**Kick-off: powered prosthetic hand**

Our customer is a regional limb-fitting service. It owns its hands, lends them to patients and pays for every repair. It wants a five-digit myoelectric hand, right side, medium adult size, with a powered thumb and its own battery section behind the wrist. Volume is 300 a year.

**What wearers need**
- Tip pinch of 10 N between the thumb and the index or middle finger, and a key grip of 18 N.
- Each digit lifts 0.5 kg at its tip.
- Digits move at 90° a second.
- A bag can hang from a closed hand without draining the battery. Static limits are 32 kg hooked on one finger, close to the middle joint, and 90 kg on the whole hand.
- The thumb gives way when it is knocked or pushed aside.
- One charge lasts a 12-hour day. The supply is 7.4 V.

**Size and mass**
- Up to 205 mm from the wrist unit's mounting face to the middle fingertip; palm up to 90 mm wide without the thumb.
- Battery section within 52 mm diameter and 125 mm length.
- Up to 850 g in all.

**Fits**
- The standard quick-disconnect wrist with a 45 mm lamination ring; its coupling takes three M3 screws on a 15 mm radius.
- Two active skin electrodes in the wearer's socket, 0 to 5 V.
- A protective glove is always worn and keeps dirt and splashes out. Sweat gets in.

**Safety**
- Hand and electrodes are dead while charging. Isolation is to IEC 60601-1.
- The wearer can switch the hand off with the other hand.

**Repair**
- Clinic staff change a finger in ten minutes with one driver, without opening the palm.

**Making**
- Build cost aim: €6,000, bought parts included.
- The maker is a small precision machining shop. It can pay for eight small moulds at most, and will not buy special gear cutters.

# The design

## What a hooked bag and a pinch ask of a knuckle

32 kg is 314 N. Near the middle joint it acts about 32 mm from the knuckle: 314 × 0.032 = 10 N m, held without power.

The moving loads are far smaller. If the middle joint follows the knuckle at about 1.09 to 1, a force at the fingertip works against both joints. 10 N then needs 10 × (0.086 + 1.09 × 0.043) = 1.3 N m. The key grip needs 18 × 0.079 = 1.4 N m at the thumb. Lifting 0.5 kg at a long finger's pad takes 4.9 × (0.081 + 1.09 × 0.038) = 0.6 N m.

So the holding load is about seven times what the motor must deliver. That decides the drive.

## Where the motors go, and what holds the load

| Choice | Taken | Rejected | Why it loses |
|---|---|---|---|
| Finger motors | inside each finger | in the palm | four 10 mm motors fit across 77 mm, but their drives must cross the finger's seat, and a repair opens the palm |
| Last gear stage | worm | 25:1 spur stage with a brake | 10 N m / 25 = 0.4 N m reaches a gearbox that bears 0.3 N m for a moment |
| Middle joint | tendon from the knuckle | its own motor | the fingertip is 11 mm wide, which leaves 0.5 mm round a 10 mm motor |
| Thumb's end joint | fixed at 11° | tendon | the thumb reaches the index finger's side with 82° at its base |
| Large covers | sintered | moulded | they would take the small-mould budget |

The cost aim favours repetition: the same worm serves all six driven axes, and five digits share one bracket, guard and wheel sector.

## A drive that climbs round its own wheel

A 10 mm gear motor with a 64:1 head lies in the finger tube. A 1:1 mitre pair turns the drive to a single-start worm, which walks round a fixed sector of a 25-tooth wheel: 64 × 25 = 1,600:1. At 24,000 rpm that is 15 rpm, or 90° a second. The motors are wound to reach it at about 6 V, the battery's lowest voltage; wound for a full battery's 8.4 V, they would fall to 90 × 6 / 8.4 = 64° a second. On a fuller battery the controller lowers their voltage to match.

About a quarter of the power gets through, an estimate to be tested.

| Axis | Needed, N m | Available, N m |
|---|---|---|
| Index, middle | 0.6 lasting, 1.3 peak | 0.8 and 1.7 |
| Ring | 0.6 lasting | 0.8 |
| Little | 0.5 for a lift | 0.4 lasting, 0.8 peak |
| Thumb flexion | 1.4 peak | 0.8 and 1.7 |
| Thumb swing | 0.47 | 0.5 and 0.6 |

The long motor's peak of 4.4 mN m puts 4.4 × 64 × 0.73 = 206 mN m on the gearbox, which is rated 0.2 N m lasting and 0.3 momentary.

The worm's lead angle is 7.2° and the friction angle about 6.1°, so the thread alone would creep back. Per newton of thrust, back-driving gives 3.2 × tan 1.1° = 0.06 N mm. The bush flange resists with 0.1 × 1.9 = 0.19 N mm. At a friction of 0.1 the pair holds; below about 0.08 it needs the gearbox's friction too, or a flatter thread.

With 10 N m on the knuckle, the sector's teeth take 10.1 / 0.0101 = 1,000 N. The bronze teeth are short and thick, and the steel thread gives up the width. If one tooth takes everything, its root of 1.9 × 4 mm sees 6 × 1,000 × 0.9 / (4 × 1.9²) = 370 MPa. A drawn aluminium bronze that yields at 400 MPa would leave 8%, too little for a swinging bag. So the sectors are of age-hardened copper-nickel-tin bronze that yields at 620 MPa: 620 / 370 = 1.7. It costs more, and its friction on the worm has to be measured. The same 1,000 N lands on a worm bush's flange, so those bushes are solid bronze.

## A finger with no room for an axle

The long motor ends 0.2 mm beyond the middle joint's axis, so no pin can cross. The tube carries two 4.2 mm trunnions outside its bore, and the tip's hub straddles them.

The tendon is a doubled 0.7 mm cord. It is anchored in the sector, runs up a keyway in the tube, passes a roller and loops round a pin in the hub. It brings the tip to 88° when the knuckle reaches 90°. A spring at the back opens the joint.

The tube is titanium: the trunnions are bearing surfaces, and bare titanium stands sweat without a coating that would wear off.

## A thumb that can be pushed aside

The swing has its own motor: a 4:1 spur pair, a 16:1 head and a 20-tooth worm wheel, 1,280:1. The same worm and thrust flange hold against a push here too, so the wheel is clamped by friction. Two disc springs press with 780 N, and 780 × 0.1 × (6 + 3.6) mm = 0.75 N m. The thumb yields to about 8 N at its tip, above the drive's 0.6 N m peak. A ring nut resets the clutch after wear.

## What 300 hands a year allow

| Pieces | Material | Process | What it asks |
|---|---|---|---|
| Frame, bridge, platform, blocks, brackets, thumb carrier, transfer case | aluminium 7075-T6 | milled | cutter radii in inner corners |
| Wrist plate | aluminium 7075-T6 | turned | round, holes along the axis |
| Digit tubes | titanium grade 2 | turned, milled | keyways open at the ends |
| Sectors; swing wheel | copper-nickel-tin bronze; phosphor bronze | milled or turned; gaps sawn, lapped | gaps open to both faces |
| Worms; their shafts | steel 16MnCr5; O1 | turned, hardened, ground | round journals, plain flats |
| Mitre gears | 42CrMo4 | metal injection moulded | straight pull along the axis |
| Transfer gear; pinion | brass; stainless 303 | hobbed | module 0.3, which a standard hob cuts |
| Swing spigot, pivot screw; clutch nut; tendon rollers | stainless 303; 42CrMo4; acetal | turned | round |
| Return springs | stainless 304 | coiled from wire | plain coils and hooks |
| Hub halves, guards | PA6-GF30 | injection moulded | draft, even walls |
| Tips | TPU | moulded | three shapes |
| Covers, shroud, motor caps, thumb joint block | PA12 | sintered | no draft |
| Forearm tube; cap | aluminium 6061; ABS | turned | round |
| Battery cradles | foam | laser cut | flat |

Guard, two hub halves, three tips and the mitre gear make seven moulds. Throated worm wheels normally want a worm-shaped hob. We saw the gaps level by level and lap them with a master worm, which costs bench time and saves the cutter.

Bought parts include motors, gearheads, wrist unit, battery, charger, sockets, switch, radio, angle sensor, bushes, disc springs, pins and screws.

## Power and wires through moving joints

Each finger takes its current through spring contacts in its seat. A thin ribbon then crosses the knuckle in a 25 mm loop; the closed joint needs 21 mm. The wrist passes six poles through a slip ring, so no wire twists there. The thumb's lead has a loose loop behind its carrier.

The six motors' current limits add up to 8.7 A, and the slip ring bears 7 A. The controller keeps the sum under 5 A, and should it fail, the battery's own circuit cuts off at 6 A.

The palm switch and a break contact in the charge socket lie in series. Either one cuts drives, controller and electrodes. The charger module is isolated.

## Building it and changing a finger

Each digit is built complete: bushes, sector, worm, shaft and gears in the bracket, then motor, tube, guard, spindle and block, last the tip. The swing drive goes on the platform, then the thumb, frame, wrist, bridge, board and covers. Fingers go in last, each with one M3 screw from the palm side. The thumb's screw is reached through notches in the frame, with the palm cover off. It is countersunk, and with the usual 2 mm hexagon it would need a second driver; it has the same T10 socket as the finger screws and the palm cover's.

## Check against the brief

| Target | Verdict |
|---|---|
| Tip pinch 10 N | to be tested: 1.7 / 0.133 = 12.8 N if a quarter of the power gets through, less the glove's resistance, still to be measured |
| Key grip 18 N | to be tested: 1.7 / 0.079 = 21.5 N on the same condition |
| 0.5 kg at each tip | to be tested, as the losses are estimated. A lift lasts a second or two: the little finger does it at 130 to 140% of its lasting torque, own weight included, or 1.4 × 0.4 = 0.56 N m against a peak of 0.8, then the worm holds; the swing has no margin on its lasting 0.5 N m once the thumb's weight is added, only its peak of 0.6 |
| 90° a second | to be tested at 6 V, where the sum leaves nothing for drag: 24,000 / 1,600 = 15 rpm, or 90° a second. Any drag misses that, so the controller must switch the hand off before the battery falls to 6 V. With this winding a grip that took 1.33 A draws up to 1.33 × 8.4 / 6 = 1.9 A, close to the 2 A that a digit's contacts bear, so their heating has to be checked |
| Holding without power | to be tested, with vibration |
| 32 kg on a finger | open; 68% margin at the tooth root, where aluminium bronze would leave 8%. The flanks fail the sum: from 500 MPa at 0.8 N m they go to 500 × √(10 / 0.8) = 1,770 MPa, and the bronze bears 900 without going on yielding. They need a wider or larger wheel, or proof that the dent does no harm |
| 90 kg on the hand | to be tested; the bought wrist latch needs its maker's rating |
| Thumb yields | to be tested; slip set at 0.75 N m, in the swing only and between its end stops; missed in the bending direction, where a knock meets a worm that holds: does the buyer accept that, or want a clutch there and a thicker knuckle? |
| 12-hour charge | to be tested: 7.4 × 1.3 = 9.6 Wh allows 0.8 W on average. The electronics' 150 mA would take 0.5 W of it at 3.3 V, but 1.1 W through a linear regulator, so it must be a switching one, and a day's grips have to be added up |
| Length 205 mm, palm 90 mm | met: 182 and 80 mm |
| Battery section 52 × 125 mm | met: 47 × 111 mm |
| 850 g | estimated at 720 to 750 g; to be weighed |
| Wrist and electrode fits | met: three M3 screws on a 15 mm radius, a 45 mm ring, and two inputs with dividers for 0 to 5 V |
| Sweat inside the glove | open: worms, shafts and mitre gears are bare steel, dowels and clutch parts bare or only blackened, and the brackets, transfer case and wrist plate bare aluminium; the steel needs plating or a stainless grade, the aluminium anodising |
| Dead while charging | met: a plug in the charge socket turns off the two MOSFETs that feed drives, controller and electrodes |
| Off switch | to be tested: it is sunk in the palm cover and worked through the glove |
| IEC 60601-1 | charger module conforms; whole hand to be tested |
| Finger change in ten minutes | to be tested; one screw with the palm closed. Missed for the thumb: its screw takes the fingers' driver, but the palm cover has to come off. To leave it on, the screw must be captive, or it drops into the closed palm, and the cover needs a plugged hole in line with the frame's notches, with the switch's leads held clear |
| Eight moulds, no special cutters | met: seven, none |
| €6,000 | not costed; shared drives, sintered covers and sawn wheels serve it; bought parts and bench hours have to be priced before release |

These weak spots stay open, and the buyer has to be asked about them. Fingers have no position sensor, so contact is read from motor current. The joints have no seals and rely on the glove, which doesn't stop sweat. A stretched tendon is replaced, not adjusted. About 0.09 mm of clutch wear brings the slip torque down to the drive's peak, so a wear test must set when the nut is turned.

## The thumb still opens the palm

The model that follows has neither a captive thumb screw nor a hole for its driver in the palm cover. Both have to be worked out, together with the path of the switch's leads. That holds up release, and so do the sectors' overloaded flanks, the metal left bare to sweat and the buyer's answer on a knock that bends the thumb.

design.py (build123d, millimetres) builds the pieces and their assembly, and ends with product, the parts list, where each made piece names the folder of its shop programs. Its other words: bodies: what moves as one, the first standing still; joins: how the copies of a body hold; joints: a tree, each at 0 in the pose drawn; stops: copies that meet at the end of a range; couples: gears, screws, belts and cables; springs: their two ends; cables: drawn only; order: each copy with the way it comes from, and how far; show: about six seconds of the product at work; stands: false if it is held, hung or bolted down; mounted: what a wall, door or bench holds; yearly: how many are made in a year; spec: the ratings, loads, sizes and flows of such a product; drives: what moves each axis; tools: tool points with their payload; tolerances: datums, sizes and fits that matter, by piece. Part 1 of 4:

FILE: design.py
"""Five-digit myoelectric prosthetic hand, right, on its battery forearm.

Hand frame: z = 0 under the wrist platform, +x towards the thumb, the palm faces -y.
Block and digit frames: origin on the knuckle axis (x), z along the block or the tube, +y to the back.
"""
import math
from bisect import bisect
from collections import namedtuple
from functools import cache

from build123d import *


Bore = namedtuple("Bore", "kind d at way deep blind pitch", defaults=[False, None])  # kind: drill, ream, tap, seat or sink
Finger = namedtuple("Finger", "name x y z length tip")
PX, MX, PY, MY, PZ, MZ = (1, 0, 0), (-1, 0, 0), (0, 1, 0), (0, -1, 0), (0, 0, 1), (0, 0, -1)
COARSE = {1.6: 0.35, 2: 0.4, 2.5: 0.45, 3: 0.5, 4: 0.7, 8: 1.25}
FINE, LEAD_IN, PRESS = 0.5, 0.3, 0.02  # fine pitch; the chamfer of a reamed bore; how much smaller a pressed pin's hole is


def polar(r, angle, centre=(0, 0)):
    return centre[0] + r * math.cos(math.radians(angle)), centre[1] + r * math.sin(math.radians(angle))


def turned(point, angle):
    return polar(math.hypot(*point), math.degrees(math.atan2(point[1], point[0])) + angle)


# ---------------------------------------------------------------- skeleton
HAND_Z, WRIST_POSE = 120, 30  # the platform's height above the forearm's end, and how far the wrist is turned
LONG, SHORT, THUMB_LENGTH = 42.5, 34, 44.5  # knuckle to middle joint, along the tube
TIP_SHORTER = 3.5
FINGERS = [Finger("index", 29, -1.7, 96, LONG, 0), Finger("middle", 7.3, -0.3, 98.5, LONG, 0),
           Finger("ring", -13, -2.3, 93.5, LONG, TIP_SHORTER), Finger("little", -31, -4.5, 88.5, SHORT, TIP_SHORTER)]
OFFSET = 14  # the tube's axis behind the knuckle
OPEN, MIDDLE_OPEN, THUMB_BENT = 22, 2, 11  # angles of the open hand: tube to block, tip to tube
KNUCKLE_RANGE, THUMB_RANGE, SWING_RANGE, TENDON_RATIO = 90, 82, 95, 1.09  # the thumb closes as far as the index finger's side
OVERRUN = 0.5  # the knuckles and the swing meet their stops so many degrees past their ranges
SWING_FOOT, SWING_LEAN, SWING_POSE = (17.5, -11, 0), 10, 35
THUMB_KNUCKLE, THUMB_DROOP = (17.5, 39.7), 13  # out from the swing axis and up along it
SWING_AXIS = Pos(*SWING_FOOT) * Rot(-SWING_LEAN, 0, 0)
THUMB_ON_CARRIER = Pos(THUMB_KNUCKLE[0], 0, THUMB_KNUCKLE[1]) * Rot(0, 90 + THUMB_DROOP, 0) * Rot(0, 0, -90)

# ---------------------------------------------------------------- worm drives: all six axes have the same worm
MODULE, WHEEL_TEETH, SWING_TEETH, WHEEL_W, PRESSURE = 0.8, 25, 20, 4, 20
WHEEL_SHIFT = 0.5  # the bronze teeth are shifted out but keep the plain outside size, so they are short and thick; the steel thread is that much lower and thinner
WHEEL_THICKER, THROAT_R, CREST_ROOM = 0.25, 5, 0.15  # the teeth take so much more from the thread's thickness; the floor of a gap is an arc of this radius, so far under the worm's crest
WORM_D, WORM_LENGTH, WORM_CHAMFER, BACKLASH = 6.4, 6.4, 0.5, 0.05
HELIX = math.degrees(math.asin(MODULE / WORM_D))
LEAD = math.pi * MODULE / math.cos(math.radians(HELIX))
WORM_OD, WORM_ROOT = WORM_D + 2 * (1 - WHEEL_SHIFT) * MODULE, WORM_D - 2.5 * MODULE
WORM_GROOVE = LEAD / 2 + WHEEL_THICKER + BACKLASH / 2 - (2.5 - 2 * WHEEL_SHIFT) * MODULE * math.tan(math.radians(PRESSURE))  # at the root
CENTRES, SWING_CENTRES = (teeth * LEAD / (2 * math.pi) + WORM_D / 2 for teeth in (WHEEL_TEETH, SWING_TEETH))
SHAFT_D, SHAFT_FLAT, SHAFT_PLAY = 2, 0.7, 0.05  # the swing's spur gears sit on such shafts; the flat lies 0.7 from the axis
WORM_SEAT, WORM_FLAT = 2.5, 1.02  # the shaft in the worm and in the bush on its driven side; the 2 mm journal at its other end passes under this flat
BUSH_D, BUSH_LENGTH, BUSH_FLANGE_D, BUSH_FLANGE, BUSH_PLAY = 4, 2, 5, 0.6, 0.04
WINDOW = WORM_LENGTH / 2 + BUSH_FLANGE + 0.05  # from the worm's middle to each support
SUPPORT = WINDOW + BUSH_LENGTH
MITRE_MODULE, MITRE_TEETH, MITRE_HUB_D = 0.5, 16, 4.6
MITRE_TOE, MITRE_HEEL, MITRE_LAND, MITRE_BACK = 2.3, 3.65, 0.3, 5  # from the cones' common apex
MITRE_SHAFT, MITRE_FLAT = WORM_SEAT, 0.9  # of the worm shaft, and of a digit's gear motor
MOTOR_BUSH, MOTOR_BUSH_PLAY, THRUST_GAP = 6, 0.02, 0.03  # a long bush carries the motor's mitre gear, whose back runs on its flange
WORM_SHAFT_LENGTH = SUPPORT + OFFSET - MITRE_TOE - 0.15
WORM_FROM, WORM_TO, MITRE_SEAT = SUPPORT - WORM_LENGTH / 2, SUPPORT + WORM_LENGTH / 2, SUPPORT + OFFSET - MITRE_BACK  # along the shaft
MOTOR_D, MOTOR_LONG, MOTOR_SHORT, NOSE_D, NOSE = 10, 39.5, 31.5, 5, 2.5  # the nose is M5 x 0.5

# ---------------------------------------------------------------- knuckle block and wheel (block frame)
BLOCK_W, BLOCK_FRONT, BLOCK_BACK, BLOCK_TOP, BLOCK_ROUND = 15, -6, 12.5, -1.8, 4.5
BLOCK_BASE, THUMB_BASE = -23.5, -21.5
FACET_FOOT, FACET_TOP, WHEEL_SLOT_END = -11.5, -3.8, -11.3
GUARD_SLOPE, CHEEK_R, CHEEK_GAP = 42, 2.9, 0.3
POCKET_W, POCKET_FRONT, POCKET_FLOOR, POCKET_ROOF, BOSS_BACK = 11.4, -2.6, -18.8, -9, 4.3
TANG_W, TANG_DEPTH, TANG_Y, TANG_R, TANG, THUMB_TANG, TANG_CHAMFER = 9, 10, 5, 3.2, 7.5, 2, 0.4
SEAT_H, SEAT_SCREW, SOCKET, THUMB_SOCKET, SEAT_PLAY = 10, 4.7, 9, THUMB_TANG + 0.2, 0.08
SEAT_HEAD_Y = BLOCK_FRONT + 1.3
LOCK_SCREW, LOCK_DOWEL = (-1.6, -6.6), (2.6, -6.4)  # a fitted screw and a dowel, in holes that are reamed through block and sector together
LOCK_HEAD_X, LOCK_SHANK, LOCK_THREAD = 5.9, (3, 9.5), (2.5, 3.8)  # diameter and length; the shank reaches into the far cheek
SECTOR_PIN, SECTOR_PIN_END, SECTOR_PLAY = (2, 10), -3.85, 0.06  # ISO 8734; the x that it is pressed in to; the sector's play in its slot
LEAD_HOLE, SLEEVE, THUMB_SCREW_Y = (-2.9, 2.7), (2, 1.5), 6.2  # a sleeve is the lead's grommet: outside, bore
LONG_SLEEVE, SHORT_SLEEVE, EXIT_SLEEVE = 12, 4, 5
LEAD_EXIT, LEAD_EXIT_DEEP = (-4.9, 3.5), 7  # the lead leaves the block square to its shoulder: at this x, and so far from the spindle
SHOULDER_SLOPE, SHOULDER_R = OPEN - GUARD_SLOPE, CHEEK_R + CHEEK_GAP  # the guard's lower edge stops on this shoulder when the digit is open
SHOULDER = polar(SHOULDER_R, SHOULDER_SLOPE - 90)
EXIT_MOUTH = Pos(LEAD_EXIT[0], *polar(LEAD_EXIT[1], SHOULDER_SLOPE, SHOULDER)) * Rot(SHOULDER_SLOPE, 0, 0)
SPINDLE_D, SPINDLE_LENGTH, HUB_R, WHEEL_FLANK = 2.5, 14, 2.7, -4
KNOT, KNOT_D = (5.9, -0.6), 2  # the seat of the tendon's ferrule, in the open digit's frame
SLIT_ANGLE, SLIT_SIDES, SLIT_BACK, LOBE_R = 54, (0.45, 0.85), 8.2, 1  # from there the tendon runs out through a slit and round a lobe
CONTACT, CONTACT_Y, PLUG_HOLE = (5, 3, 0.75), 2.5, (4.2, 6.8)  # a seat's plug passes a hole of this size at this y

# ---------------------------------------------------------------- bracket, guard and tube (digit frame)
DECK, DECK_T, DECK_W, BRACKET_W, BRACKET_SLOT = 3.2, 0.7, 14.6, 10.8, 4.3
BRACKET_FRONT, BRACKET_REAR, RAIL_TOP, RAIL_FOOT = 3, 9, -10.4, -16.3
BRACKET_UNDER = MITRE_BACK + THRUST_GAP + BUSH_FLANGE - CENTRES
SLOT_END, WORM_BAY, MITRE_BAY = 11.1, 8, 6.6
STOP_NOSE = 4  # a nose on each lug reaches so far over the block's top, and ends the closing
LEAD_ANGLE, LEAD_R, LEAD_WAY = 215, 5.25, 1.7  # where the motor lead lies in the tube
LOOP_WALL, LOOP_TOP, LOOP_FLOOR, LOOP_SLOPE = -3.8, -3.2, -8.6, 55  # the room for its loop in the bracket's side, and the slope of that room's back
LEAD_AT = polar(LEAD_R, LEAD_ANGLE, (0, OFFSET))
GUARD_TOP, GUARD_WALL, GUARD_CENTRE, GUARD_DRAFT = DECK - DECK_T - 0.1, 1.6, (9, -6.3), 0.6
FLANGE_FRONT, FLANGE_TOP, FLANGE_SEAT, FLANGE_SCREW, SADDLE_W, SEAT_WALL = 1.6, 8.3, 5.2, (3.8, 4.2), 3.4, -7.1
FINGER_CONE, THUMB_CONE, TUBE_BORE, TUBE_FILLET = (6.7, 6.4), (7.2, 6.6), 10.1, 1  # radii at root and head
THUMB_FLAT, THUMB_GROOVE = (0.4, 10.5, 12.5), (6.6, 1.6, 0.8)  # along the thumb's palm side: depth, start, end before the joint; across its flange's back: z, width, depth
COLLAR_R, FLANGE_R, HEAD = 9.7, 13.9, 10  # the turned blank
HEAD_FLAT, HEAD_FLAT_FROM, EAR_R, EAR_FRONT, EAR_FOOT, EAR_FILLET = 5.65, 10.3, 5.5, 4.4, 7, 2.2
TRUNNION_D, TRUNNION_END = 4.2, 7.35
ROLLER_AT, ROLLER_D, ROLLER_WAIST, ROLLER_W, ROLLER_LUG_R, ROLLER_LUG_X = (-7.2, -8.5), 2.8, 2.2, 4.3, 1.5, 3.9  # from the middle joint
TENDON_SLOT, SPRING_SLOT, SPRING_SLOT_FROM, HOOK_AT, HOOK_HOLE = 4.6, 3.2, 16.5, 18, 1
TENDON_D, TENDON_WAY, LEAD_KEYWAY, HOOK_WAY = 0.7, (1.8, 5.95), (1.4, 5.5), (1.2, 5.55)  # broached along the bore: width, reach
FAIRLEAD_R, FAIRLEAD_H, FAIRLEAD_W, FAIRLEAD_CORNER = 5, 2.7, 2.8, 1  # the tendon's way flares out at the tube's foot
STUD_D, STUD_X, STUD_AT = 3, 1.9, 9  # two studs lock the thumb's end joint
PIN_D, ROLLER_PIN, HUB_PIN_D, HUB_PIN, SPRING_PIN_D, SPRING_PIN = 1, 8, 2, 10, 1.5, 10
DOME_R, DOME_H, DOME_ROOM = 4.9, 4.4, (6, 1.6)  # the cap on a finger's motor

# ---------------------------------------------------------------- tip hub and tips (origin on the middle joint)
HUB_END, HUB_CHEEK_R, HUB_INSIDE, HUB_ROOM_R, HUB_WINDOW, HUB_DRAFT = 9.5, 5.7, 5.8, 5.8, 4.5, 1
HUB_ROWS = [(-7, -7.2, 7.2, -8, 8, 5), (-1, -7.5, 7.5, -7.4, 7.4, 5), (4, -7.4, 7.4, -6.9, 6.9, 4.2), (10.5, -6.5, 6.5, -6.2, 6.2, 2.8)]
HUB_TANG, HUB_TANG_END, HUB_TANG_X, TIP_SCREWS = (-3.1, 2.9), 21, 4, (13, 18)
HUB_BOSS = (3.7, 2)  # the inner half's screw bosses reach into the outer half
TENDON_PIN, SPRING_PIN_AT, HUB_WINDOW_BACK, HUB_WINDOW_TOP, TRUNNION_PLAY = (-3.2, 7.6), (3.9, 7.4), -1.6, 8.8, 0.2
# The hub's two pins are plain, and lie captive in stepped holes of its halves. Each end of the tendon's pin has a boss: 1.3 mm of wall, 2.5 long.
PIN_BOSS, PIN_PLAY, PIN_PEEP, LOOP_WAY = (4.6, 2.6), (0.05, 0.1), 1, 1.9  # the boss's diameter and the x of its face; play across and at each end; the step's bore; room round the pin for the tendon
DIMPLES = [(TENDON_PIN, 3, 6.45), (SPRING_PIN_AT, 2.4, 6.1)]  # round the ends of the two pins: place, diameter, x of the floor
HUB_HEEL = 2.6  # here the hub's back stands on two heels of the tube when the joint is open
# The return spring pulls from the tube's hole to the hub's pin, and bends over the motor's cap as the finger closes. Its wound-in tension is in N.
SPRING_D, SPRING_WIRE, SPRING_COILS, SPRING_WOUND_IN = 2.8, 0.35, 53, 0.7
SPRING_FOOT, SPRING_LEAN, SPRING_LENGTH = (6.9, -HOOK_AT), 1.4, 27
SPRING_FREE = (SPRING_COILS + 1) * SPRING_WIRE + 2 * (SPRING_D - 2 * SPRING_WIRE)
TIP_MIDDLE = [(9.5, -6.6, 6.6, -6.3, 6.3, 2.8), (14, -6, 6, -5.7, 5.8, 2.7), (20, -5.6, 5.6, -5.5, 5.1, 2.6), (25, -5.5, 5.5, -5.7, 4.5, 2.5), (26.5, -5, 5, -5.4, 4, 2.4)]
TIP_END = [(23.5, -4.6, 4.6, -4.7, 3.4, 2.3), (28, -4.8, 4.8, -6, 2.9, 2.3), (33.5, -4.8, 4.8, -9.3, 0.2, 2.3), (38, -4.7, 4.7, -11.5, -2.4, 2.3),
           (41, -3.9, 3.9, -12, -5, 2.2), (42.6, -2.4, 2.4, -11.6, -7.4, 2), (43.2, -1, 1, -10.6, -9, 2)]
TIP_PAD = ((-9, 33.5), (-10.6, 43.2))
THUMB_MIDDLE = [(9.5, -6.6, 6.6, -6.3, 6.5, 2.8), (14, -6.1, 6.1, -5.6, 6, 2.7), (19, -5.7, 5.7, -5, 5.6, 2.6), (23, -5.5, 5.5, -4.7, 5.6, 2.5), (24.5, -5.1, 5.1, -4.4, 5.2, 2.4)]
THUMB_END = [(22, -4.7, 4.7, -4.1, 4.5, 2.3), (28, -4.9, 4.9, -4.2, 4.7, 2.3), (33, -4.8, 4.8, -3.9, 5, 2.3), (36, -4, 4, -2.6, 5.2, 2.2),
             (37.6, -2.6, 2.6, -0.4, 4.8, 2), (38.3, -1.1, 1.1, 1.8, 3.8, 2)]
THUMB_PAD = ((-3.9, 31.8), (3, 38.4))
JOINT_BLOCK_ROWS = [(-12, -3.4, 3.4, -7.4, -1, 2.4), (-7, -5, 5, -8.2, -1, 2.8), (1.5, -5.4, 5.4, -8.8, -1, 3.2), (9, -4.6, 4.6, -7.6, -1, 3)]

# ---------------------------------------------------------------- thumb swing (x out along the thumb, z up the swing axis)
SWING_WHEEL_H, SWING_BUSH_H, WHEEL_ROOM_H, SPIGOT_COLLAR_D = 11.3, 6, 8.9, 13
SPIGOT_JOURNAL, SPIGOT_SEAT, SPIGOT_TOP, SPIGOT_FROM, SPIGOT_TO = 3.97, 7, 5, 2.2, 21.1
SPIGOT_THREAD = (16.7, 14.6)  # M7 x 0.5 between these heights; it runs out on the wheel's seat, so the nut meets no shoulder
LOWER_BUSH, UPPER_BUSH = (4, 8, 4, 12, 2), (3, 6, 4, 9, 1.5)  # bore, outside, length, flange, its thickness
CLUTCH_SPRING, CLUTCH_SET, CLUTCH_RELIEF = (14, 7.2, 0.8), 0.88, (11, 0.2)  # two disc springs in series, each 1.1 high when free; the wheel bears outside the relief
CLUTCH_NUT, SPANNER_HOLE, SPANNER_R = (14.2, 1.5), 1.5, 5.6  # a ring nut with two holes for a pin spanner
CLUTCH_FROM = SWING_WHEEL_H + WHEEL_W / 2
CLUTCH_TO = CLUTCH_FROM + 2 * CLUTCH_SET
FOOT_R, FOOT_FROM, FOOT_TO, FOOT_SCREW_H, FOOT_BEVEL = 4.6, 16.9, 21.2, 19, 2.3
STOP_PIN, STOP_R, STOP_ANGLE, STOP_NOTCH = (2.5, 8), 7.5, 29, (5.4, 2.5)  # a pin in the frame runs in a notch of the carrier's arm: inner radius, depth
CARRIER_W, CARRIER_T, CARRIER_R, ARM_FROM, ARM_TO, ARM_R, ARM_NOSE = 15, 6, 12.5, 51.7, 55.5, 5.5, (9, 2.8)
SIDE_PLATE_IN, SIDE_PLATE_T, SIDE_HOLE_D, SIDE_HOLE_MOUTH, SIDE_BEVEL = 8.2, 2, 4.8, 5.3, 0.7
SIDE_PLATE = [(-5.7, 41.6), (-7.4, 34, 3), (-0.8, 21.2, 4), (15.7, 21.7, 6), (17.6, 37, 5)]
SIDE_HOLES = [(-1, 37), (5.8, 35.5), (12.6, 34), (3.8, 29.2), (11.3, 27.5)]
PIVOT_FROM, PIVOT_TO, PIVOT_HEAD, PIVOT_SLOT, PIVOT_PIN_D, MAGNET_AT = 57.2, 61.5, (7, 1.8), (1.2, 1), 2.97, (-5.7, 2.4)
SWING_WORM = tuple((SWING_AXIS * Pos(0, SWING_CENTRES, SWING_WHEEL_H)).position)
SPUR_MODULE, PINION_TEETH, GEAR_TEETH, SPUR_SHIFT, SPUR_BACKLASH, SPUR_W, SPUR_X = 0.3, 14, 56, 0.3, 0.04, 2, -9.1
SWING_MOTOR = polar(SPUR_MODULE * (PINION_TEETH + GEAR_TEETH) / 2, 70, SWING_WORM[1:])
GEARHEAD_FACE, GEARHEAD_LENGTH, SWING_MOTOR_LENGTH = 8, 13, 20
CASE_FROM, CASE_FLOOR, CASE_SOCKET, CASE_TO, LID_T = -9.6, -6.6, GEARHEAD_FACE - GEARHEAD_LENGTH - 0.1, -3, 0.8
LID_SCREWS, CASE_SCREWS = [(-1.8, 20.3), (8.8, 23)], [(-4.8, -5.3), (-4.8, 9.4)]

# ---------------------------------------------------------------- chassis
PLATFORM_R, PLATFORM_FLAT, PLATFORM_T, LEDGE_T, HOUSING_TOP = 20.5, -18.2, 4, 6, 12.9
LEDGE = [(5.8, -21), (31, -21, 11), (31, 8, 4), (5.8, 8)]
LEDGE_NOTCH = (8, -19)  # the ledge's front corner steps down beside the palm cover
WRIST_PLATE_D, WRIST_PLATE_T, WRIST_SPIGOT = 45, 2.5, (8, 1)
WRIST_SCREWS = [polar(15, angle) for angle in (180, 60, 306)]  # the coupling's bolt circle, uneven so that it fits one way
WRIST_SCREW_SEAT, WRIST_LEAD, FRAME_SCREW, SHROUD_SCREW = -6.5, (1, -8.5), (-6.5, 14.9), (27, 3.5)
CABLE_BUSH = (4, 5.5, PLATFORM_T + WRIST_PLATE_T + 0.5, 6.6, 0.6)  # the wrist's wires pass it with their crimped contacts, which are then latched into the plug
FRAME_FRONT, FRAME_BACK, RIB, RIB_FRONT, FOOT_TOP, FRAME_FOOT_BACK = 12.5, 15.5, (-0.5, 3), -4, 13, 17.4
TIES, TIE_GRIP, TIE_POST = [(-2.85, 1, 60), (-22, -0.5, 55)], 4, 6.4  # two screws tie the knuckle bridge to posts on the frame's ribs
PALM_SCREW, PALM_BOSS_Y, PALM_BOSS_D = (1.5, 30.4), -10.2, 5.6
BRIDGE_SCREWS = [(18.6, 68.6), (-3, 67), (-22.4, 62.6)]  # they centre the bridge once it has settled on the two posts
BRIDGE_WEBS = [3, -3, -4.5]  # the front of each web between two seats
LEAD_WINDOWS = [(7, 58.4), (-10.4, 56.6)]  # the fingers' leads pass through the frame
DRIVER_WAYS, DRIVER_WAY_Y = [(0, 40.6), (-20, 45.2)], -0.8  # notches in the ribs let a driver reach the thumb's screw
COVER_SCREWS, COVER_SEAT = [(7, 65), (-13, 63.5), (0.5, 9)], 20.3
BOARD = [(-13.5, 14, 1), (13, 14, 1), (18, 24, 1), (21, 44, 1), (21, 54, 1), (-24, 54, 1), (-23, 40, 1), (-18.5, 24, 1)]
BOARD_SCREWS, BOARD_Y, BOARD_T = [(-10, 18.4), (5, 18.4), (-19.5, 50.5), (13, 50.5)], 17, 1
FINGER_SOCKETS = [(6.4, 50.4), (0.1, 50.4), (-6.2, 50.4), (-12.5, 50.4)]  # on the board's back, open towards the fingers
SOCKETS = {"swing": (14.2, 27), "thumb": (14.2, 32.3), "sensor": (13.5, 37.6), "radio": (13.7, 42.9), "wrist": (-8.6, 34.5), "switch": (-8.6, 47.6)}  # on its palm side

# ---------------------------------------------------------------- covers: z, x from, x to, palm, back, fullness of back and palm, widest line
COVER_WALL, COVER_GAP = 1.6, 0.3
SKIN = [(-1, -22.5, 22.5, -22.4, 22.5, (2, 2), 0), (8, -24.3, 24, -22.7, 23.3, (2.3, 2.2), 0), (16, -25.8, 25.3, -21.3, 23.9, (2.5, 2.3), 0),
        (27, -28.8, 27.5, -16.4, 24.4, (2.7, 2.5), 0), (38, -32.8, 30.7, -11.8, 24.8, (2.8, 2.8), 0.5), (48, -37, 34.4, -9.3, 25, (2.9, 3.2), 1.3),
        (58, -39.9, 37.9, -8.1, 25.3, (3.2, 4.4), 2), (76, -40.8, 39.4, -7, 25.9, (4.1, 6), 2), (92, -40.5, 39.6, -7, 26.3, (5, 6), 2), (110, -40.2, 39.2, -7, 24.4, (5, 6), 2)]
SEAM = [(-5.8, 0.1), (-0.8, 30), (2, 54.5)]  # y, z on the little finger's side
PALM_EDGE = [(5.4, 0.1), (5.2, 27), (4.6, 36), (1.6, 43, 6), (1, 69.3, 1), (-9, 69.3), (-9, 63.6), (-28, 63.6), (-28, 54.7), (-45, 54.7), (-45, 0.1)]
FAIRING_ABOVE, RIB_Y, RIB_FOOT = 9, 4.5, 73  # the back cover's edge above each knuckle; the front and foot of its ribs
SWITCH_AT, SWITCH_RECESS, SWITCH_WINDOW, SWITCH_TRAVEL = Pos(-15, -17.4, 12.2) * Rot(0, 0, -36) * Rot(90, 0, 0), (13.5, 7.6), (8, 4.6), 2.5
SWITCH_BODY, SWITCH_FLOOR = (10, 5.4, 3.4), -1.6
SHROUD_ROOF, SHROUD_FLAT, SHROUD_LIP, SHROUD_WALL = 16, 15, 19.6, 1.3

# ---------------------------------------------------------------- wrist and forearm
COUPLING_RING, COUPLING_PLUG, COUPLING_END = (41, -8.5), 38, -24.5  # standard quick-disconnect wrist
SOCKET_D, SOCKET_TOP, SOCKET_END = 45, -9, -28  # 45 mm lamination ring
FOREARM_D, FOREARM_BORE, FOREARM_LENGTH = 47, 44, 109.5
CAP_Z, CAP_T, CAP_SCREWS, JACKS = 4, 7, (30, 150, 270), [(-8.6, -3), (8.6, -3)]
JACK_D, JACK_FLAT, JACK_PANEL, JACK_WELL = 8, 3.3, 2.5, 15.5  # a flat keeps each socket from turning; the well takes a 10 mm box spanner
BATTERY, BATTERY_Z, CRADLE_T, CRADLES, CRADLE_GRIP = (35, 12, 62), 27, 10, (32, 74), 1  # the foam is squeezed this much a side
CONNECTOR, CONNECTOR_Y, CHARGER, CHARGER_Y = (12, 5, 12), 14, (24, 9, 12), -13.5
FUSE, FUSE_AT = (3, 10, 14), (-12, 11)


# ================================================================ helpers
def outline(points):
    """A face through corners (u, v), or (u, v, radius) where they are rounded."""
    if sum(a[0] * b[1] - b[0] * a[1] for a, b in zip(points, [*points[1:], points[0]])) < 0:
        points = points[::-1]
    face = Face(Wire.make_polygon([(p[0], p[1], 0) for p in points]))
    for p in points:
        if len(p) > 2:
            face = face.fillet_2d(p[2], [min(face.vertices(), key=lambda v: math.dist((v.X, v.Y), p[:2]))])
    return face


def oblong(u0, u1, v0, v1, r=0):
    return outline([(u, v, r) if r else (u, v) for u, v in ((u0, v0), (u1, v0), (u1, v1), (u0, v1))])


def box(x0, x1, y0, y1, z0, z1):
    return Solid.make_box(x1 - x0, y1 - y0, z1 - z0, Plane((x0, y0, z0)))


def rod(d, at, way, length):
    return Solid.make_cylinder(d / 2, length, Plane(at, z_dir=way))


def prism(face, axis, start, end):
    """The face drawn out along x (it lies in y, z), y (x, z) or z (x, y)."""
    plane, way = {"x": (Plane.YZ, PX), "y": (Plane.XZ, PY), "z": (Plane.XY, PZ)}[axis]
    return Solid.extrude((plane * face).translate(Vector(way) * start), Vector(way) * (end - start))


def spun(profile):
    """The solid of a profile (radius, z) about z."""
    return Solid.revolve(Plane.XZ * outline(profile), 360, Axis.Z)


def pitch_of(bore):
    return bore.pitch or COARSE[bore.d]


def pilot_of(bore):
    """Diameter and depth of the drill that goes before a tap or a reamer."""
    if bore.kind == "tap":
        return bore.d - pitch_of(bore), bore.deep + 1.6 * pitch_of(bore)
    return bore.d - 0.2, bore.deep + 0.6


def bored(table):
    """What a table of bores takes away. Threads are plain, at their major diameter."""
    cuts = []
    for bore in table:
        if bore.kind == "sink":
            cuts.append(Solid.make_cone(bore.d / 2, 0.2, bore.d / 2 - 0.2, Plane(bore.at, z_dir=bore.way)))
            continue
        cuts.append(rod(bore.d, bore.at, bore.way, bore.deep))
        if bore.kind == "ream":
            cuts.append(Solid.make_cone(bore.d / 2 + LEAD_IN, bore.d / 2 - 0.1, LEAD_IN + 0.1, Plane(bore.at, z_dir=bore.way)))
        if bore.blind and bore.kind in ("tap", "ream"):
            r, deep = pilot_of(bore)[0] / 2, pilot_of(bore)[1]
            cuts.append(Plane(bore.at, z_dir=bore.way) * spun([(0, 0), (r, 0), (r, deep), (0, deep + r * math.tan(math.radians(20)))]))
    return cuts


def bore_in(place, kind, d, at, way, *rest):
    return Bore(kind, d, tuple((place * Pos(*at)).position), tuple((place * Pos(*way)).position - place.position), *rest)


def section(z, x0, x1, y0, y1, back, front, mid):
    """A rounded outline at height z; back and front say how full its halves are: 2 an ellipse, 6 nearly square."""
    points = []
    for k in range(32):
        c, s = polar(1, 360 * k / 32 - 50)
        n, high = (back, y1 - mid) if s > 0 else (front, mid - y0)
        r = (abs(c) ** n + abs(s) ** n) ** (-1 / n)
        points.append(Vector((x0 + x1) / 2 + (x1 - x0) / 2 * r * c, mid + high * r * s, z))
    return Wire([Edge.make_spline(points, periodic=True, parameters=list(range(33)))])


def body(rows, wall=0.0, count=14):
    """A smooth solid through rows (z, x0, x1, y0, y1, fullness, widest line), or the room inside its wall."""
    rows = [(*r[:5], *(r[5] if isinstance(r[5], tuple) else (r[5], r[5])), r[6] if len(r) > 6 else (r[3] + r[4]) / 2) for r in rows]
    rows = [(r[0], r[1] + wall, r[2] - wall, r[3] + wall, r[4] - wall, *r[5:]) for r in rows]
    steps = [math.hypot(b[0] - a[0], max(abs(v - u) for u, v in zip(a[1:5], b[1:5]))) for a, b in zip(rows, rows[1:])]
    rates = [[(v - u) / h for u, v in zip(a, b)] for a, b, h in zip(rows, rows[1:], steps)]
    slopes = [rates[0], *([2 * p * q / (p + q) if p * q > 0 else 0 for p, q in zip(a, b)] for a, b in zip(rates, rates[1:])), rates[-1]]
    starts, wires = [sum(steps[:k]) for k in range(len(steps))], []
    for i in range(count):
        s = i * sum(steps) / (count - 1)
        k = bisect(starts, s) - 1
        t, h = (s - starts[k]) / steps[k], steps[k]
        wires.append(section(*((1 + 2 * t) * (1 - t) ** 2 * a + t * (1 - t) ** 2 * h * p + t * t * (3 - 2 * t) * b + t * t * (t - 1) * h * q
                               for a, b, p, q in zip(rows[k], rows[k + 1], slopes[k], slopes[k + 1]))))
    return Solid.make_loft(wires)


def flank(module, teeth, shift=0.0, backlash=0.0):
    """Root, base, middle and tip of an involute flank, each as (radius, angle from the tooth's middle)."""
    pitch, pressure = module * teeth / 2, math.radians(PRESSURE)
    base, root, tip = pitch * math.cos(pressure), pitch + (shift - 1.25) * module, pitch + (shift + 1) * module
    half = (module * (math.pi / 2 + 2 * shift * math.tan(pressure)) - backlash) / (2 * pitch) + math.tan(pressure) - pressure
    start = max(base, root + 0.3 * module)
    angle = lambda r: math.degrees(half - math.tan(a := math.acos(min(base / r, 1))) + a)
    return [(r, angle(r)) for r in (root, start, (start + tip) / 2, tip)]


def toothed(teeth, points, z=0.0):
    """The outline of a wheel with that flank; a tooth stands on +x."""
    edges = []
    for k in range(teeth):
        at = lambda i, side, tooth=k: Vector(*polar(points[i][0], 360 * tooth / teeth + side * points[i][1]), z)
        edges += [Edge.make_line(at(0, -1), at(1, -1)), Edge.make_three_point_arc(at(1, -1), at(2, -1), at(3, -1)), Edge.make_line(at(3, -1), at(3, 1)),
                  Edge.make_three_point_arc(at(3, 1), at(2, 1), at(1, 1)), Edge.make_line(at(1, 1), at(0, 1)), Edge.make_line(at(0, 1), at(0, -1, k + 1))]
    return Wire(edges)


def wheel_radii(teeth):
    """Root, pitch and tip, in a worm wheel's middle plane."""
    pitch = teeth * LEAD / (2 * math.pi)
    return pitch - (WORM_OD - WORM_D) / 2 - CREST_ROOM, pitch, pitch + MODULE


def throat_flank(teeth, side, z, count=4):
    """The flank that the worm's thread rolls out in the plane z of a gap on +x, from the thread's crest to beyond the rim."""
    (_, pitch, tip), lean, rise, points = wheel_radii(teeth), math.tan(math.radians(PRESSURE)), LEAD / (2 * math.pi), []
    axis = pitch + WORM_D / 2
    crest = axis - math.sqrt((WORM_OD / 2) ** 2 - z ** 2)
    for k in range(count):
        x = crest + (tip - 0.1 * MODULE - crest) * k / (count - 1)
        r = math.hypot(axis - x, z)
        y = rise * math.asin(z / r) + side * ((LEAD - WORM_GROOVE + BACKLASH) / 2 - (r - WORM_ROOT / 2) * lean)
        touch = (pitch - x) / (rise * z / r ** 2 + side * lean * (axis - x) / r)  # there the thread's normal meets the pitch point
        points.append(Vector(*turned((x, touch), math.degrees((y - touch) / pitch)), z))
    return points


def gap_section(teeth, z):
    root, _, tip = wheel_radii(teeth)
    floor, middle = root + THROAT_R - math.sqrt(THROAT_R ** 2 - z ** 2), z * math.tan(math.radians(HELIX))
    left, right = (throat_flank(teeth, side, z) for side in (-1, 1))
    corners = [left[0], Vector(floor, left[0].Y, z), Vector(floor, right[0].Y, z), right[0]]
    return Wire([*Wire.make_polygon(corners, close=False).edges(), Edge.make_spline(right),
                 *Wire.make_polygon([right[-1], Vector(tip + MODULE, middle, z), left[-1]], close=False).edges(), Edge.make_spline(left[::-1])])


def worm_wheel(teeth, gaps):
    """Throated: each gap curves round the worm, which bears on it along a line. The rim stays round. A tooth stands on +x; gaps counts them from there."""
    gap = Solid.make_loft([gap_section(teeth, k * (WHEEL_W + 0.2) / 4) for k in range(-2, 3)])
    with BuildPart() as part:
        Cylinder(wheel_radii(teeth)[2], WHEEL_W)
        add([gap.rotate(Axis.Z, 360 * (k + 0.5) / teeth) for k in gaps], mode=Mode.SUBTRACT)
    return part.part


def flatted(z0, z1, play=0.0, d=SHAFT_D, flat=SHAFT_FLAT):
    """A shaft with its flat towards +x, or with play the bore that takes it."""
    return rod(d + play, (0, 0, z0), PZ, z1 - z0) - box(flat + play / 2, d, -d, d, z0 - 1, z1 + 1)


def block_section(back=BLOCK_BACK, grow=0.0):
    half, front, r = BLOCK_W / 2 + grow, BLOCK_FRONT - grow, BLOCK_ROUND + grow
    return outline([(-half, front, r), (half, front, r), (half, back, 1.5), (-half, back, 1.5)])


def tang_section(play=0.0):
    return oblong(-TANG_W / 2 - play / 2, TANG_W / 2 + play / 2, TANG_Y - TANG_DEPTH / 2 - play / 2, TANG_Y + TANG_DEPTH / 2 + play / 2, TANG_R + play / 2)


# ================================================================ digits
def block_bores(thumb):
    base = THUMB_BASE - THUMB_TANG if thumb else BLOCK_BASE - TANG
    fixing = (Bore("tap", 3, (0, THUMB_SCREW_Y, base), PZ, POCKET_FLOOR - base) if thumb else
              Bore("tap", 3, (0, TANG_Y - TANG_DEPTH / 2, BLOCK_BASE - SEAT_SCREW), PY, TANG_DEPTH))
    return [fixing, Bore("drill", SLEEVE[0], (*LEAD_HOLE, base), PZ, POCKET_FLOOR - base),
            Bore("seat", 5, (BLOCK_W / 2, *LOCK_SCREW), MX, BLOCK_W / 2 - LOCK_HEAD_X, True), Bore("ream", LOCK_SHANK[0], (LOCK_HEAD_X, *LOCK_SCREW), MX, LOCK_SHANK[1] + 0.15, True),
            Bore("tap", LOCK_THREAD[0], (-BLOCK_W / 2, *LOCK_SCREW), PX, (BLOCK_W - WHEEL_W) / 2),
            Bore("ream", SECTOR_PIN[0], (BLOCK_W / 2, *LOCK_DOWEL), MX, BLOCK_W / 2 - SECTOR_PIN_END, True), bore_in(EXIT_MOUTH, "drill", SLEEVE[0], (0, 0, 0), MZ, LEAD_EXIT_DEEP, True)]


def knuckle_block(thumb):
    base, tang = (THUMB_BASE, THUMB_TANG) if thumb else (BLOCK_BASE, TANG)
    with BuildPart() as part:
        with BuildSketch(Plane.XY.offset(base)):
            add(block_section())
        extrude(amount=BLOCK_TOP - base)
        with BuildSketch(Plane.YZ):
            add(outline([(BLOCK_FRONT, base), (BLOCK_FRONT, FACET_FOOT), (FACET_TOP, BLOCK_TOP), (SHOULDER[0], BLOCK_TOP), SHOULDER, polar(16, SHOULDER_SLOPE, SHOULDER), (14, base)]))
            Circle(SHOULDER_R, mode=Mode.SUBTRACT)
        extrude(amount=BLOCK_W, both=True, mode=Mode.INTERSECT)
        with BuildSketch(Plane.XZ):
            add(oblong(-BLOCK_W / 2, BLOCK_W / 2, base - 5, BLOCK_TOP, 1.5))
        extrude(amount=20, both=True, mode=Mode.INTERSECT)
        add(prism(tang_section(), "z", base - tang, base))
        chamfer(part.edges().group_by(Axis.Z)[0], TANG_CHAMFER)
        add(prism(oblong(-POCKET_W / 2, POCKET_W / 2, POCKET_FLOOR, POCKET_ROOF, 2.1), "y", POCKET_FRONT, 15), mode=Mode.SUBTRACT)
        add(box(-POCKET_W / 2, POCKET_W / 2, BOSS_BACK, 15, POCKET_ROOF - 3, 0), mode=Mode.SUBTRACT)
        add(box(-(WHEEL_W + SECTOR_PLAY) / 2, (WHEEL_W + SECTOR_PLAY) / 2, -10, 15, WHEEL_SLOT_END, 0), mode=Mode.SUBTRACT)
        add(bored(block_bores(thumb)), mode=Mode.SUBTRACT)
    return part.part


def make_knuckle_block():
    return knuckle_block(False)


def make_thumb_block():
    return knuckle_block(True)


# The sector lies in its own x, y with a tooth on +x, which points at the worm when the digit is open.
SECTOR_TURN, SECTOR_GAPS = OPEN - 90, range(-3, 8)
SECTOR_BORES = [Bore("ream", SPINDLE_D - PRESS, (0, 0, WHEEL_W / 2), MZ, WHEEL_W), Bore("ream", SECTOR_PIN[0], (*turned(LOCK_DOWEL, -SECTOR_TURN), WHEEL_W / 2), MZ, WHEEL_W),
                Bore("ream", LOCK_SHANK[0], (*turned(LOCK_SCREW, -SECTOR_TURN), WHEEL_W / 2), MZ, WHEEL_W), Bore("drill", KNOT_D, (*turned(KNOT, 90), WHEEL_W / 2), MZ, WHEEL_W)]


def sector_outline():
    flank_side = [turned(p, -SECTOR_TURN) for p in ((0, -1), (WHEEL_FLANK, -2.8), (WHEEL_FLANK, -14))]
    near, far = polar(SLIT_SIDES[0], SLIT_ANGLE + 90, KNOT), polar(SLIT_SIDES[1], SLIT_ANGLE - 90, KNOT)
    rise = math.tan(math.radians(SLIT_ANGLE))
    slit = [(SLIT_BACK, HUB_R, 0.3), (SLIT_BACK, far[1] + (SLIT_BACK - far[0]) * rise, 2), far, near, (near[0] + (HUB_R - near[1]) / rise, HUB_R, LOBE_R)]
    with BuildSketch() as sketch:
        add(outline([(-HUB_R, 0), (0, 0), flank_side[0], (*flank_side[1], 0.8), flank_side[2], (14, -9), (14, 13), (-HUB_R, 13),
                     *[(*turned(p[:2], 90), *p[2:]) for p in slit]]))
        Circle(HUB_R)
    return sketch.sketch


def make_worm_sector():
    with BuildPart() as part:
        add(worm_wheel(WHEEL_TEETH, SECTOR_GAPS))
        extrude(sector_outline(), amount=WHEEL_W, both=True, mode=Mode.INTERSECT)
        add(bored(SECTOR_BORES), mode=Mode.SUBTRACT)
    return part.part


def worm_profile():
    r, end = WORM_OD / 2, WORM_LENGTH / 2
    return [(0, end), (r - WORM_CHAMFER, end), (r, end - WORM_CHAMFER), (r, WORM_CHAMFER - end), (r - WORM_CHAMFER, -end), (0, -end)]


def make_worm():
    """One start, right hand; the groove's middle lies on +x at z = 0."""
    top = WORM_OD / 2 + 0.15
    half = WORM_GROOVE / 2 + (top - WORM_ROOT / 2) * math.tan(math.radians(PRESSURE))
    gap = Plane.XZ * outline([(WORM_ROOT / 2, -WORM_GROOVE / 2), (top, -half), (top, half), (WORM_ROOT / 2, WORM_GROOVE / 2)])
    turn = Solid.sweep(gap, Wire([Edge.make_helix(LEAD, LEAD, WORM_D / 2)]), is_frenet=True)
    with BuildPart() as part:
        add(spun(worm_profile()).rotate(Axis.Z, 100))
        for k in range(-2, 2):
            add(turn.translate((0, 0, k * LEAD)), mode=Mode.SUBTRACT)
        add(flatted(-WORM_LENGTH, WORM_LENGTH, SHAFT_PLAY, WORM_SEAT, WORM_FLAT), mode=Mode.SUBTRACT)
    return part.part


def worm_journal():
    """A worm shaft's free end, from the worm's seat outward."""
    r, seat = SHAFT_D / 2, WORM_SEAT / 2
    return [(seat, WORM_FROM + seat - r), (r, WORM_FROM), (r, LEAD_IN), (r - LEAD_IN, 0), (0, 0)]


def worm_shaft_profile():
    r, end = WORM_SEAT / 2, WORM_SHAFT_LENGTH
    return [(0, end), (r - LEAD_IN, end), (r, end - LEAD_IN), *worm_journal()]


def make_worm_shaft():
    """Both journals are round. The mitre gear sits against the end of its flat, and its thrust keeps the end of the other flat against the worm."""
    with BuildPart() as part:
        add(spun(worm_shaft_profile()))
        add([box(WORM_FLAT, 2, -2, 2, WORM_FROM, WORM_TO), box(MITRE_FLAT, 2, -2, 2, MITRE_SEAT, WORM_SHAFT_LENGTH + 1)], mode=Mode.SUBTRACT)
    return part.part


def mitre_body():
    """Straight teeth on a 45 degree cone with its apex at the origin; the hub points to +z."""
    cone, virtual = MITRE_MODULE * MITRE_TEETH / math.sqrt(2), MITRE_TEETH * math.sqrt(2)
    rays = [(math.tan(math.pi / 4 + math.atan((r - cone) / cone)), angle * math.sqrt(2)) for r, angle in flank(MITRE_MODULE, virtual, backlash=0.1)]
    ring = lambda size, z: toothed(MITRE_TEETH, [(slope * size, angle) for slope, angle in rays], z=z)
    with BuildPart() as part:
        add(Solid.make_loft([ring(MITRE_TOE, MITRE_TOE), ring(MITRE_HEEL, MITRE_HEEL), ring(MITRE_HEEL, MITRE_HEEL + MITRE_LAND)], ruled=True))
        add(spun([(0, MITRE_HEEL), (MITRE_HUB_D / 2 + 0.05, MITRE_HEEL), (MITRE_HUB_D / 2, MITRE_BACK), (0, MITRE_BACK)]))
    return part.part


def make_mitre_gear():
    with BuildPart() as part:
        add(mitre_body())
        add(flatted(0, MITRE_BACK + 1, SHAFT_PLAY, MITRE_SHAFT, MITRE_FLAT), mode=Mode.SUBTRACT)
    return part.part


BRACKET_BORES = [Bore("ream", SPINDLE_D + 0.03, (BRACKET_W / 2, 0, 0), MX, BRACKET_W), Bore("ream", BUSH_D, (0, -SUPPORT, -CENTRES), PY, 2 * SUPPORT),
                 Bore("ream", BUSH_D, (0, OFFSET, DECK), MZ, DECK - BRACKET_UNDER), Bore("tap", NOSE_D, (0, OFFSET, DECK), MZ, NOSE + 0.8, True, FINE),
                 *[Bore("tap", 2, (side * FLANGE_SCREW[0], FLANGE_SCREW[1], DECK), MZ, 4.7, True) for side in (-1, 1)]]


def deck_plan(width, front, r):
    with BuildSketch() as sketch:
        add(outline([(-width / 2, front, r), (width / 2, front, r), (width / 2, OFFSET), (-width / 2, OFFSET)]))
        with Locations((0, OFFSET)):
            Circle(width / 2)
    return sketch.sketch


def make_worm_bracket():
    """Carries the gear motor, the mitre pair and the worm, and turns with its lugs on the spindle."""
    rear, way = OFFSET + BRACKET_W / 2, LEAD_WAY / 2
    root, tip = (turned((-y, BLOCK_TOP), -OPEN - KNUCKLE_RANGE - OVERRUN) for y in (1, STOP_NOSE))
    with BuildPart() as part:
        with BuildSketch(Plane.YZ):
            add(outline([root, (*tip, 0.2), (FLANGE_FRONT - 0.2, tip[1], 1), (FLANGE_FRONT - 0.2, DECK), (rear + 1, DECK), (rear + 1, BRACKET_UNDER), (BRACKET_REAR, BRACKET_UNDER, 1.7), (BRACKET_REAR, -9.5), (SUPPORT, -12.6),
                         (SUPPORT, RAIL_FOOT, 0.4), (-SUPPORT, RAIL_FOOT, 0.4), (-SUPPORT, RAIL_TOP), (-WINDOW, RAIL_TOP), (BRACKET_FRONT, RAIL_TOP - 1.6, 1.7), (BRACKET_FRONT, -HUB_R, 1.7), (0, -HUB_R)]))
            Circle(HUB_R)
        extrude(amount=BRACKET_W / 2, both=True)
        extrude(deck_plan(BRACKET_W, -10, 1), amount=20, both=True, mode=Mode.INTERSECT)
        extrude(Plane.XY.offset(DECK - DECK_T) * deck_plan(DECK_W, 2.4, 1), amount=DECK_T)
        add(box(-BRACKET_SLOT / 2, BRACKET_SLOT / 2, -WINDOW, SLOT_END, RAIL_TOP, 5), mode=Mode.SUBTRACT)
        add(prism(oblong(-WORM_BAY / 2, WORM_BAY / 2, -WINDOW, WINDOW, 1.7), "z", -20, WORM_OD / 2 + 0.4 - CENTRES), mode=Mode.SUBTRACT)
        add(prism(oblong(-MITRE_BAY / 2, MITRE_BAY / 2, SUPPORT, 15, 1.7), "z", -20, RAIL_TOP), mode=Mode.SUBTRACT)
        front, back = LEAD_AT[1] - way, LEAD_AT[1] + way  # the room for the motor lead's loop, which the guard closes, narrows to a notch in the deck
        room = [(1, LOOP_TOP), (front, LOOP_TOP, 3), (front, 5), (back, 5), (back, GUARD_TOP), (back + (GUARD_TOP - LOOP_FLOOR) / math.tan(math.radians(LOOP_SLOPE)), LOOP_FLOOR), (1, LOOP_FLOOR)]
        add([prism(outline(room), "x", -10, LOOP_WALL), box(BRACKET_W / 2, 10, front, back, GUARD_TOP, 5)], mode=Mode.SUBTRACT)
        add(bored(BRACKET_BORES), mode=Mode.SUBTRACT)
    return part.part


def guard_shape(half, flat, top):
    """A half-round back that curls under the mitre gears, between two sides with draft."""
    curl, lean = OFFSET - GUARD_CENTRE[0], 30 * math.tan(math.radians(GUARD_DRAFT))
    with BuildPart() as part:
        with BuildSketch(Plane.YZ):
            low = GUARD_CENTRE[1] - curl - half
            add(outline([(-6, top), (OFFSET + half, top), (OFFSET + half, low, curl + half), (-6, low)]))
        extrude(amount=half + 0.3, both=True)
        fillet([e for e in part.edges() if abs(e.center().X) > half and -5.9 < e.center().Y and e.center().Z < top - 0.1], half)
        add(prism(outline([(-flat, -6), (flat, -6), (flat - lean, 24), (lean - flat, 24)]), "z", -25, 10), mode=Mode.INTERSECT)
    return part.part


def guard_side():
    start = polar(CHEEK_R, -90 - GUARD_SLOPE)
    with BuildSketch() as sketch:
        add(outline([(0, 0), start, polar(36, -GUARD_SLOPE, start), (25, GUARD_TOP - 0.25), (0, GUARD_TOP)]))
        Circle(CHEEK_R)
        add(outline([(-5, GUARD_TOP + 0.05), (25, GUARD_TOP - 0.25), (25, 6), (-5, 6)]), mode=Mode.SUBTRACT)
    return sketch.sketch.face()


def guard_room():
    """The shelf at the back lies under the bracket, and keeps the guard from turning on the spindle."""
    half = BLOCK_W / 2 - GUARD_WALL
    shelf = outline([(OFFSET + 3.3, BRACKET_UNDER - 0.1), (25, BRACKET_UNDER), (25, BRACKET_UNDER - 1.5), (OFFSET + 3.3, BRACKET_UNDER - 1.3)])
    return guard_shape(half - 0.1, half + 0.02, 5) - prism(shelf, "x", -8, 8)


def guard_outside():
    return guard_shape(BLOCK_W / 2 - 0.1, BLOCK_W / 2 + 0.05, 4)


GUARD_BORES = [Bore("drill", SPINDLE_D + 0.05, (BLOCK_W / 2 + 0.1, 0, 0), MX, BLOCK_W + 0.2)]


def guard_moulding():
    with BuildPart() as part:
        add(guard_outside())
        add(guard_room(), mode=Mode.SUBTRACT)
        add(prism(guard_side(), "x", -10, 10), mode=Mode.INTERSECT)
    return part.part


def make_knuckle_guard():
    with BuildPart() as part:
        add(guard_moulding())
        add(bored(GUARD_BORES), mode=Mode.SUBTRACT)
    return part.part

# A tube stands on its own axis, with z as in the digit's frame.
def tube_profile(length, cone):
    return [(0, length + EAR_R), (COLLAR_R, length + EAR_R), (COLLAR_R, length - HEAD), (cone[1], length - HEAD),
            (cone[0], FLANGE_TOP, TUBE_FILLET), (FLANGE_R, FLANGE_TOP), (FLANGE_R, DECK), (0, DECK)]


def tube_bores(length, thumb):
    screws = [Bore("drill", 2.2, (side * FLANGE_SCREW[0], FLANGE_SCREW[1] - OFFSET, DECK), PZ, FLANGE_SEAT - DECK) for side in (-1, 1)]
    if thumb:
        return [*screws, *[Bore("drill", STUD_D, (side * STUD_X, -7, length - STUD_AT), PY, 3.6) for side in (-1, 1)]]
    return [*screws, Bore("drill", PIN_D, (ROLLER_LUG_X, ROLLER_AT[0], length + ROLLER_AT[1]), MX, 2 * ROLLER_LUG_X), Bore("drill", HOOK_HOLE, (0, FINGER_CONE[1] + 0.1, length - HOOK_AT), MY, 2)]


def keyway(size, angle):
    return [turned(p, angle) for p in ((0, -size[0] / 2), (size[1], -size[0] / 2), (size[1], size[0] / 2), (0, size[0] / 2))]


FAIRLEAD_CENTRE = (-TENDON_WAY[1] - FAIRLEAD_R - 0.02, DECK + FAIRLEAD_H)


def fairlead():
    """The flare that the tendon slides over, with round corners."""
    r, half = FAIRLEAD_R + FAIRLEAD_CORNER, FAIRLEAD_W / 2 - FAIRLEAD_CORNER
    with BuildSketch() as sketch:
        add(oblong(FAIRLEAD_CENTRE[0], FAIRLEAD_CENTRE[0] + r + 0.5, DECK - 1.5, FAIRLEAD_CENTRE[1]))
        with Locations(FAIRLEAD_CENTRE):
            Circle(r, mode=Mode.SUBTRACT)
    return prism(sketch.sketch.face(), "x", -half, half).offset_3d([], FAIRLEAD_CORNER)


def digit_tube(length, thumb=False):
    cone, front, roller_z = THUMB_CONE if thumb else FINGER_CONE, FLANGE_FRONT - OFFSET, length + ROLLER_AT[1]
    heel = [(y, length + z) for reach in (4, 7.8) for y, z in [turned((reach, HUB_HEEL - 0.05), THUMB_BENT if thumb else MIDDLE_OPEN)]]
    with BuildPart() as part:
        add(spun([(0, length + EAR_R), (cone[1], length + EAR_R), (cone[1], length - HEAD), *tube_profile(length, cone)[4:]]))
        with BuildSketch(Plane.XY):  # the flange
            add(deck_plan(DECK_W, FLANGE_FRONT, 2.5).translate((0, -OFFSET, 0)))
        extrude(amount=60, mode=Mode.INTERSECT)
        add(prism(outline([(front - 1, FLANGE_SEAT + 0.2), (-cone[0] - 1.2, FLANGE_TOP), (-cone[0] - 1.2, 12), (front - 1, 12)]), "x", -9, 9), mode=Mode.SUBTRACT)
        seat = outline([(front - 1, FLANGE_SEAT), (SEAT_WALL, FLANGE_SEAT, 0.8), (SEAT_WALL, 12), (front - 1, 12)])
        add([prism(seat, "x", side * SADDLE_W / 2, side * 9) for side in (-1, 1)], mode=Mode.SUBTRACT)
        with BuildSketch(Plane.YZ):  # the ears that the tip turns on
            add(outline([(-15, 0), (-15, length - EAR_FOOT), (-EAR_FRONT, length - EAR_FOOT, EAR_FILLET), (-EAR_FRONT, length), *heel, (7.6, 0)]))
            with Locations((0, length)):
                Circle(EAR_R)
            add(oblong(-8, -EAR_FRONT, length - 4, length + 4), mode=Mode.SUBTRACT)
        extrude(amount=9, both=True, mode=Mode.INTERSECT)
        add([prism(oblong(-8, 8, length - HEAD_FLAT_FROM, length + 8), "x", side * HEAD_FLAT, side * 9) for side in (-1, 1)], mode=Mode.SUBTRACT)
        add(rod(TRUNNION_D, (-TRUNNION_END, 0, length), PX, 2 * TRUNNION_END))
        if not thumb:
            with BuildSketch(Plane.YZ):  # lugs for the roller
                with Locations((ROLLER_AT[0] / 2, roller_z)):
                    SlotCenterToCenter(-ROLLER_AT[0], 2 * ROLLER_LUG_R)
            extrude(amount=ROLLER_LUG_X, both=True)
        add(box(-TENDON_SLOT / 2, TENDON_SLOT / 2, -12, 0, length - (EAR_FOOT if thumb else HEAD + 0.3), length + 8), mode=Mode.SUBTRACT)
        if thumb:
            add(box(-SPRING_SLOT / 2, SPRING_SLOT / 2, 0, 12, length - 2.5, length + 8), mode=Mode.SUBTRACT)
            (deep, start, short), (level, wide, sunk) = THUMB_FLAT, THUMB_GROOVE
            flat = [(deep - cone[0] + (cone[0] - cone[1]) * (z - FLANGE_TOP) / (length - HEAD - FLANGE_TOP), z, 2.2) for z in (start - 1, length - short + 1)]
            add(prism(outline([*flat, (-10, flat[1][1]), (-10, flat[0][1])]), "x", -9, 9), mode=Mode.SUBTRACT)
            add(prism(oblong(DECK_W / 2 - sunk, 12, level - wide / 2, level + wide / 2, wide / 2 - 0.02), "x", -9, 9), mode=Mode.SUBTRACT)
        else:  # the spring's hook goes in at the slot, under the bridge beside the motor, and out at the hole
            add(prism(oblong(-SPRING_SLOT / 2, SPRING_SLOT / 2, length - SPRING_SLOT_FROM, length + 10, 1.3), "y", 0, 12), mode=Mode.SUBTRACT)
            add(fairlead(), mode=Mode.SUBTRACT)
        add(rod(TUBE_BORE, (0, 0, 0), PZ, 60), mode=Mode.SUBTRACT)
        add([prism(outline(keyway(*way)), "z", 0, 60) for way in tube_keyways(thumb)], mode=Mode.SUBTRACT)
        add(bored(tube_bores(length, thumb)), mode=Mode.SUBTRACT)
    return part.part


def tube_keyways(thumb):
    return [(LEAD_KEYWAY, LEAD_ANGLE)] + [(TENDON_WAY, 270), (HOOK_WAY, 90)] * (not thumb)


def make_finger_tube():
    return digit_tube(LONG)


def make_little_finger_tube():
    return digit_tube(SHORT)


def make_thumb_tube():
    return digit_tube(THUMB_LENGTH, thumb=True)


def roller_profile():
    r, end = ROLLER_D / 2, ROLLER_W / 2
    return [(0, end), (r, end), (ROLLER_WAIST / 2, 0.6), (ROLLER_WAIST / 2, -0.6), (r, -end), (0, -end)]


def make_tendon_roller():
    with BuildPart() as part:
        add(spun(roller_profile()))
        Hole((PIN_D + 0.1) / 2)
    return part.part


def drafted(face, side, depth):
    """A face in y, z drawn from the hub's middle plane to that side, with draft."""
    plane = Plane.YZ if side > 0 else Plane(origin=(0, 0, 0), x_dir=PY, z_dir=MX)
    return Solid.extrude_taper(plane * (face if side > 0 else face.mirror(Plane.XZ)), Vector(side * depth, 0, 0), HUB_DRAFT, flip_inner=False)


@cache
def hub_outside(side):
    flanks = outline([(-HUB_CHEEK_R, -HUB_CHEEK_R, HUB_CHEEK_R - 0.1), (HUB_CHEEK_R, -HUB_CHEEK_R, HUB_CHEEK_R - 0.1), (7.2, HUB_END), (-7.2, HUB_END)])
    with BuildPart() as part:
        add(drafted(flanks, side, 9))
        add(body(HUB_ROWS, count=6), mode=Mode.INTERSECT)
        add([Solid.make_cone(d / 2, d / 2 + 0.8, 2, Plane((side * x, *at), z_dir=(side, 0, 0))) for at, d, x in DIMPLES], mode=Mode.SUBTRACT)
        add(drafted(outline([(HUB_TANG[0], HUB_END - 1), (HUB_TANG[1], HUB_END - 1), (HUB_TANG[1] - 0.2, HUB_TANG_END, 1.5), (HUB_TANG[0] + 0.2, HUB_TANG_END, 1.5)]), side, HUB_TANG_X))
    return part.part
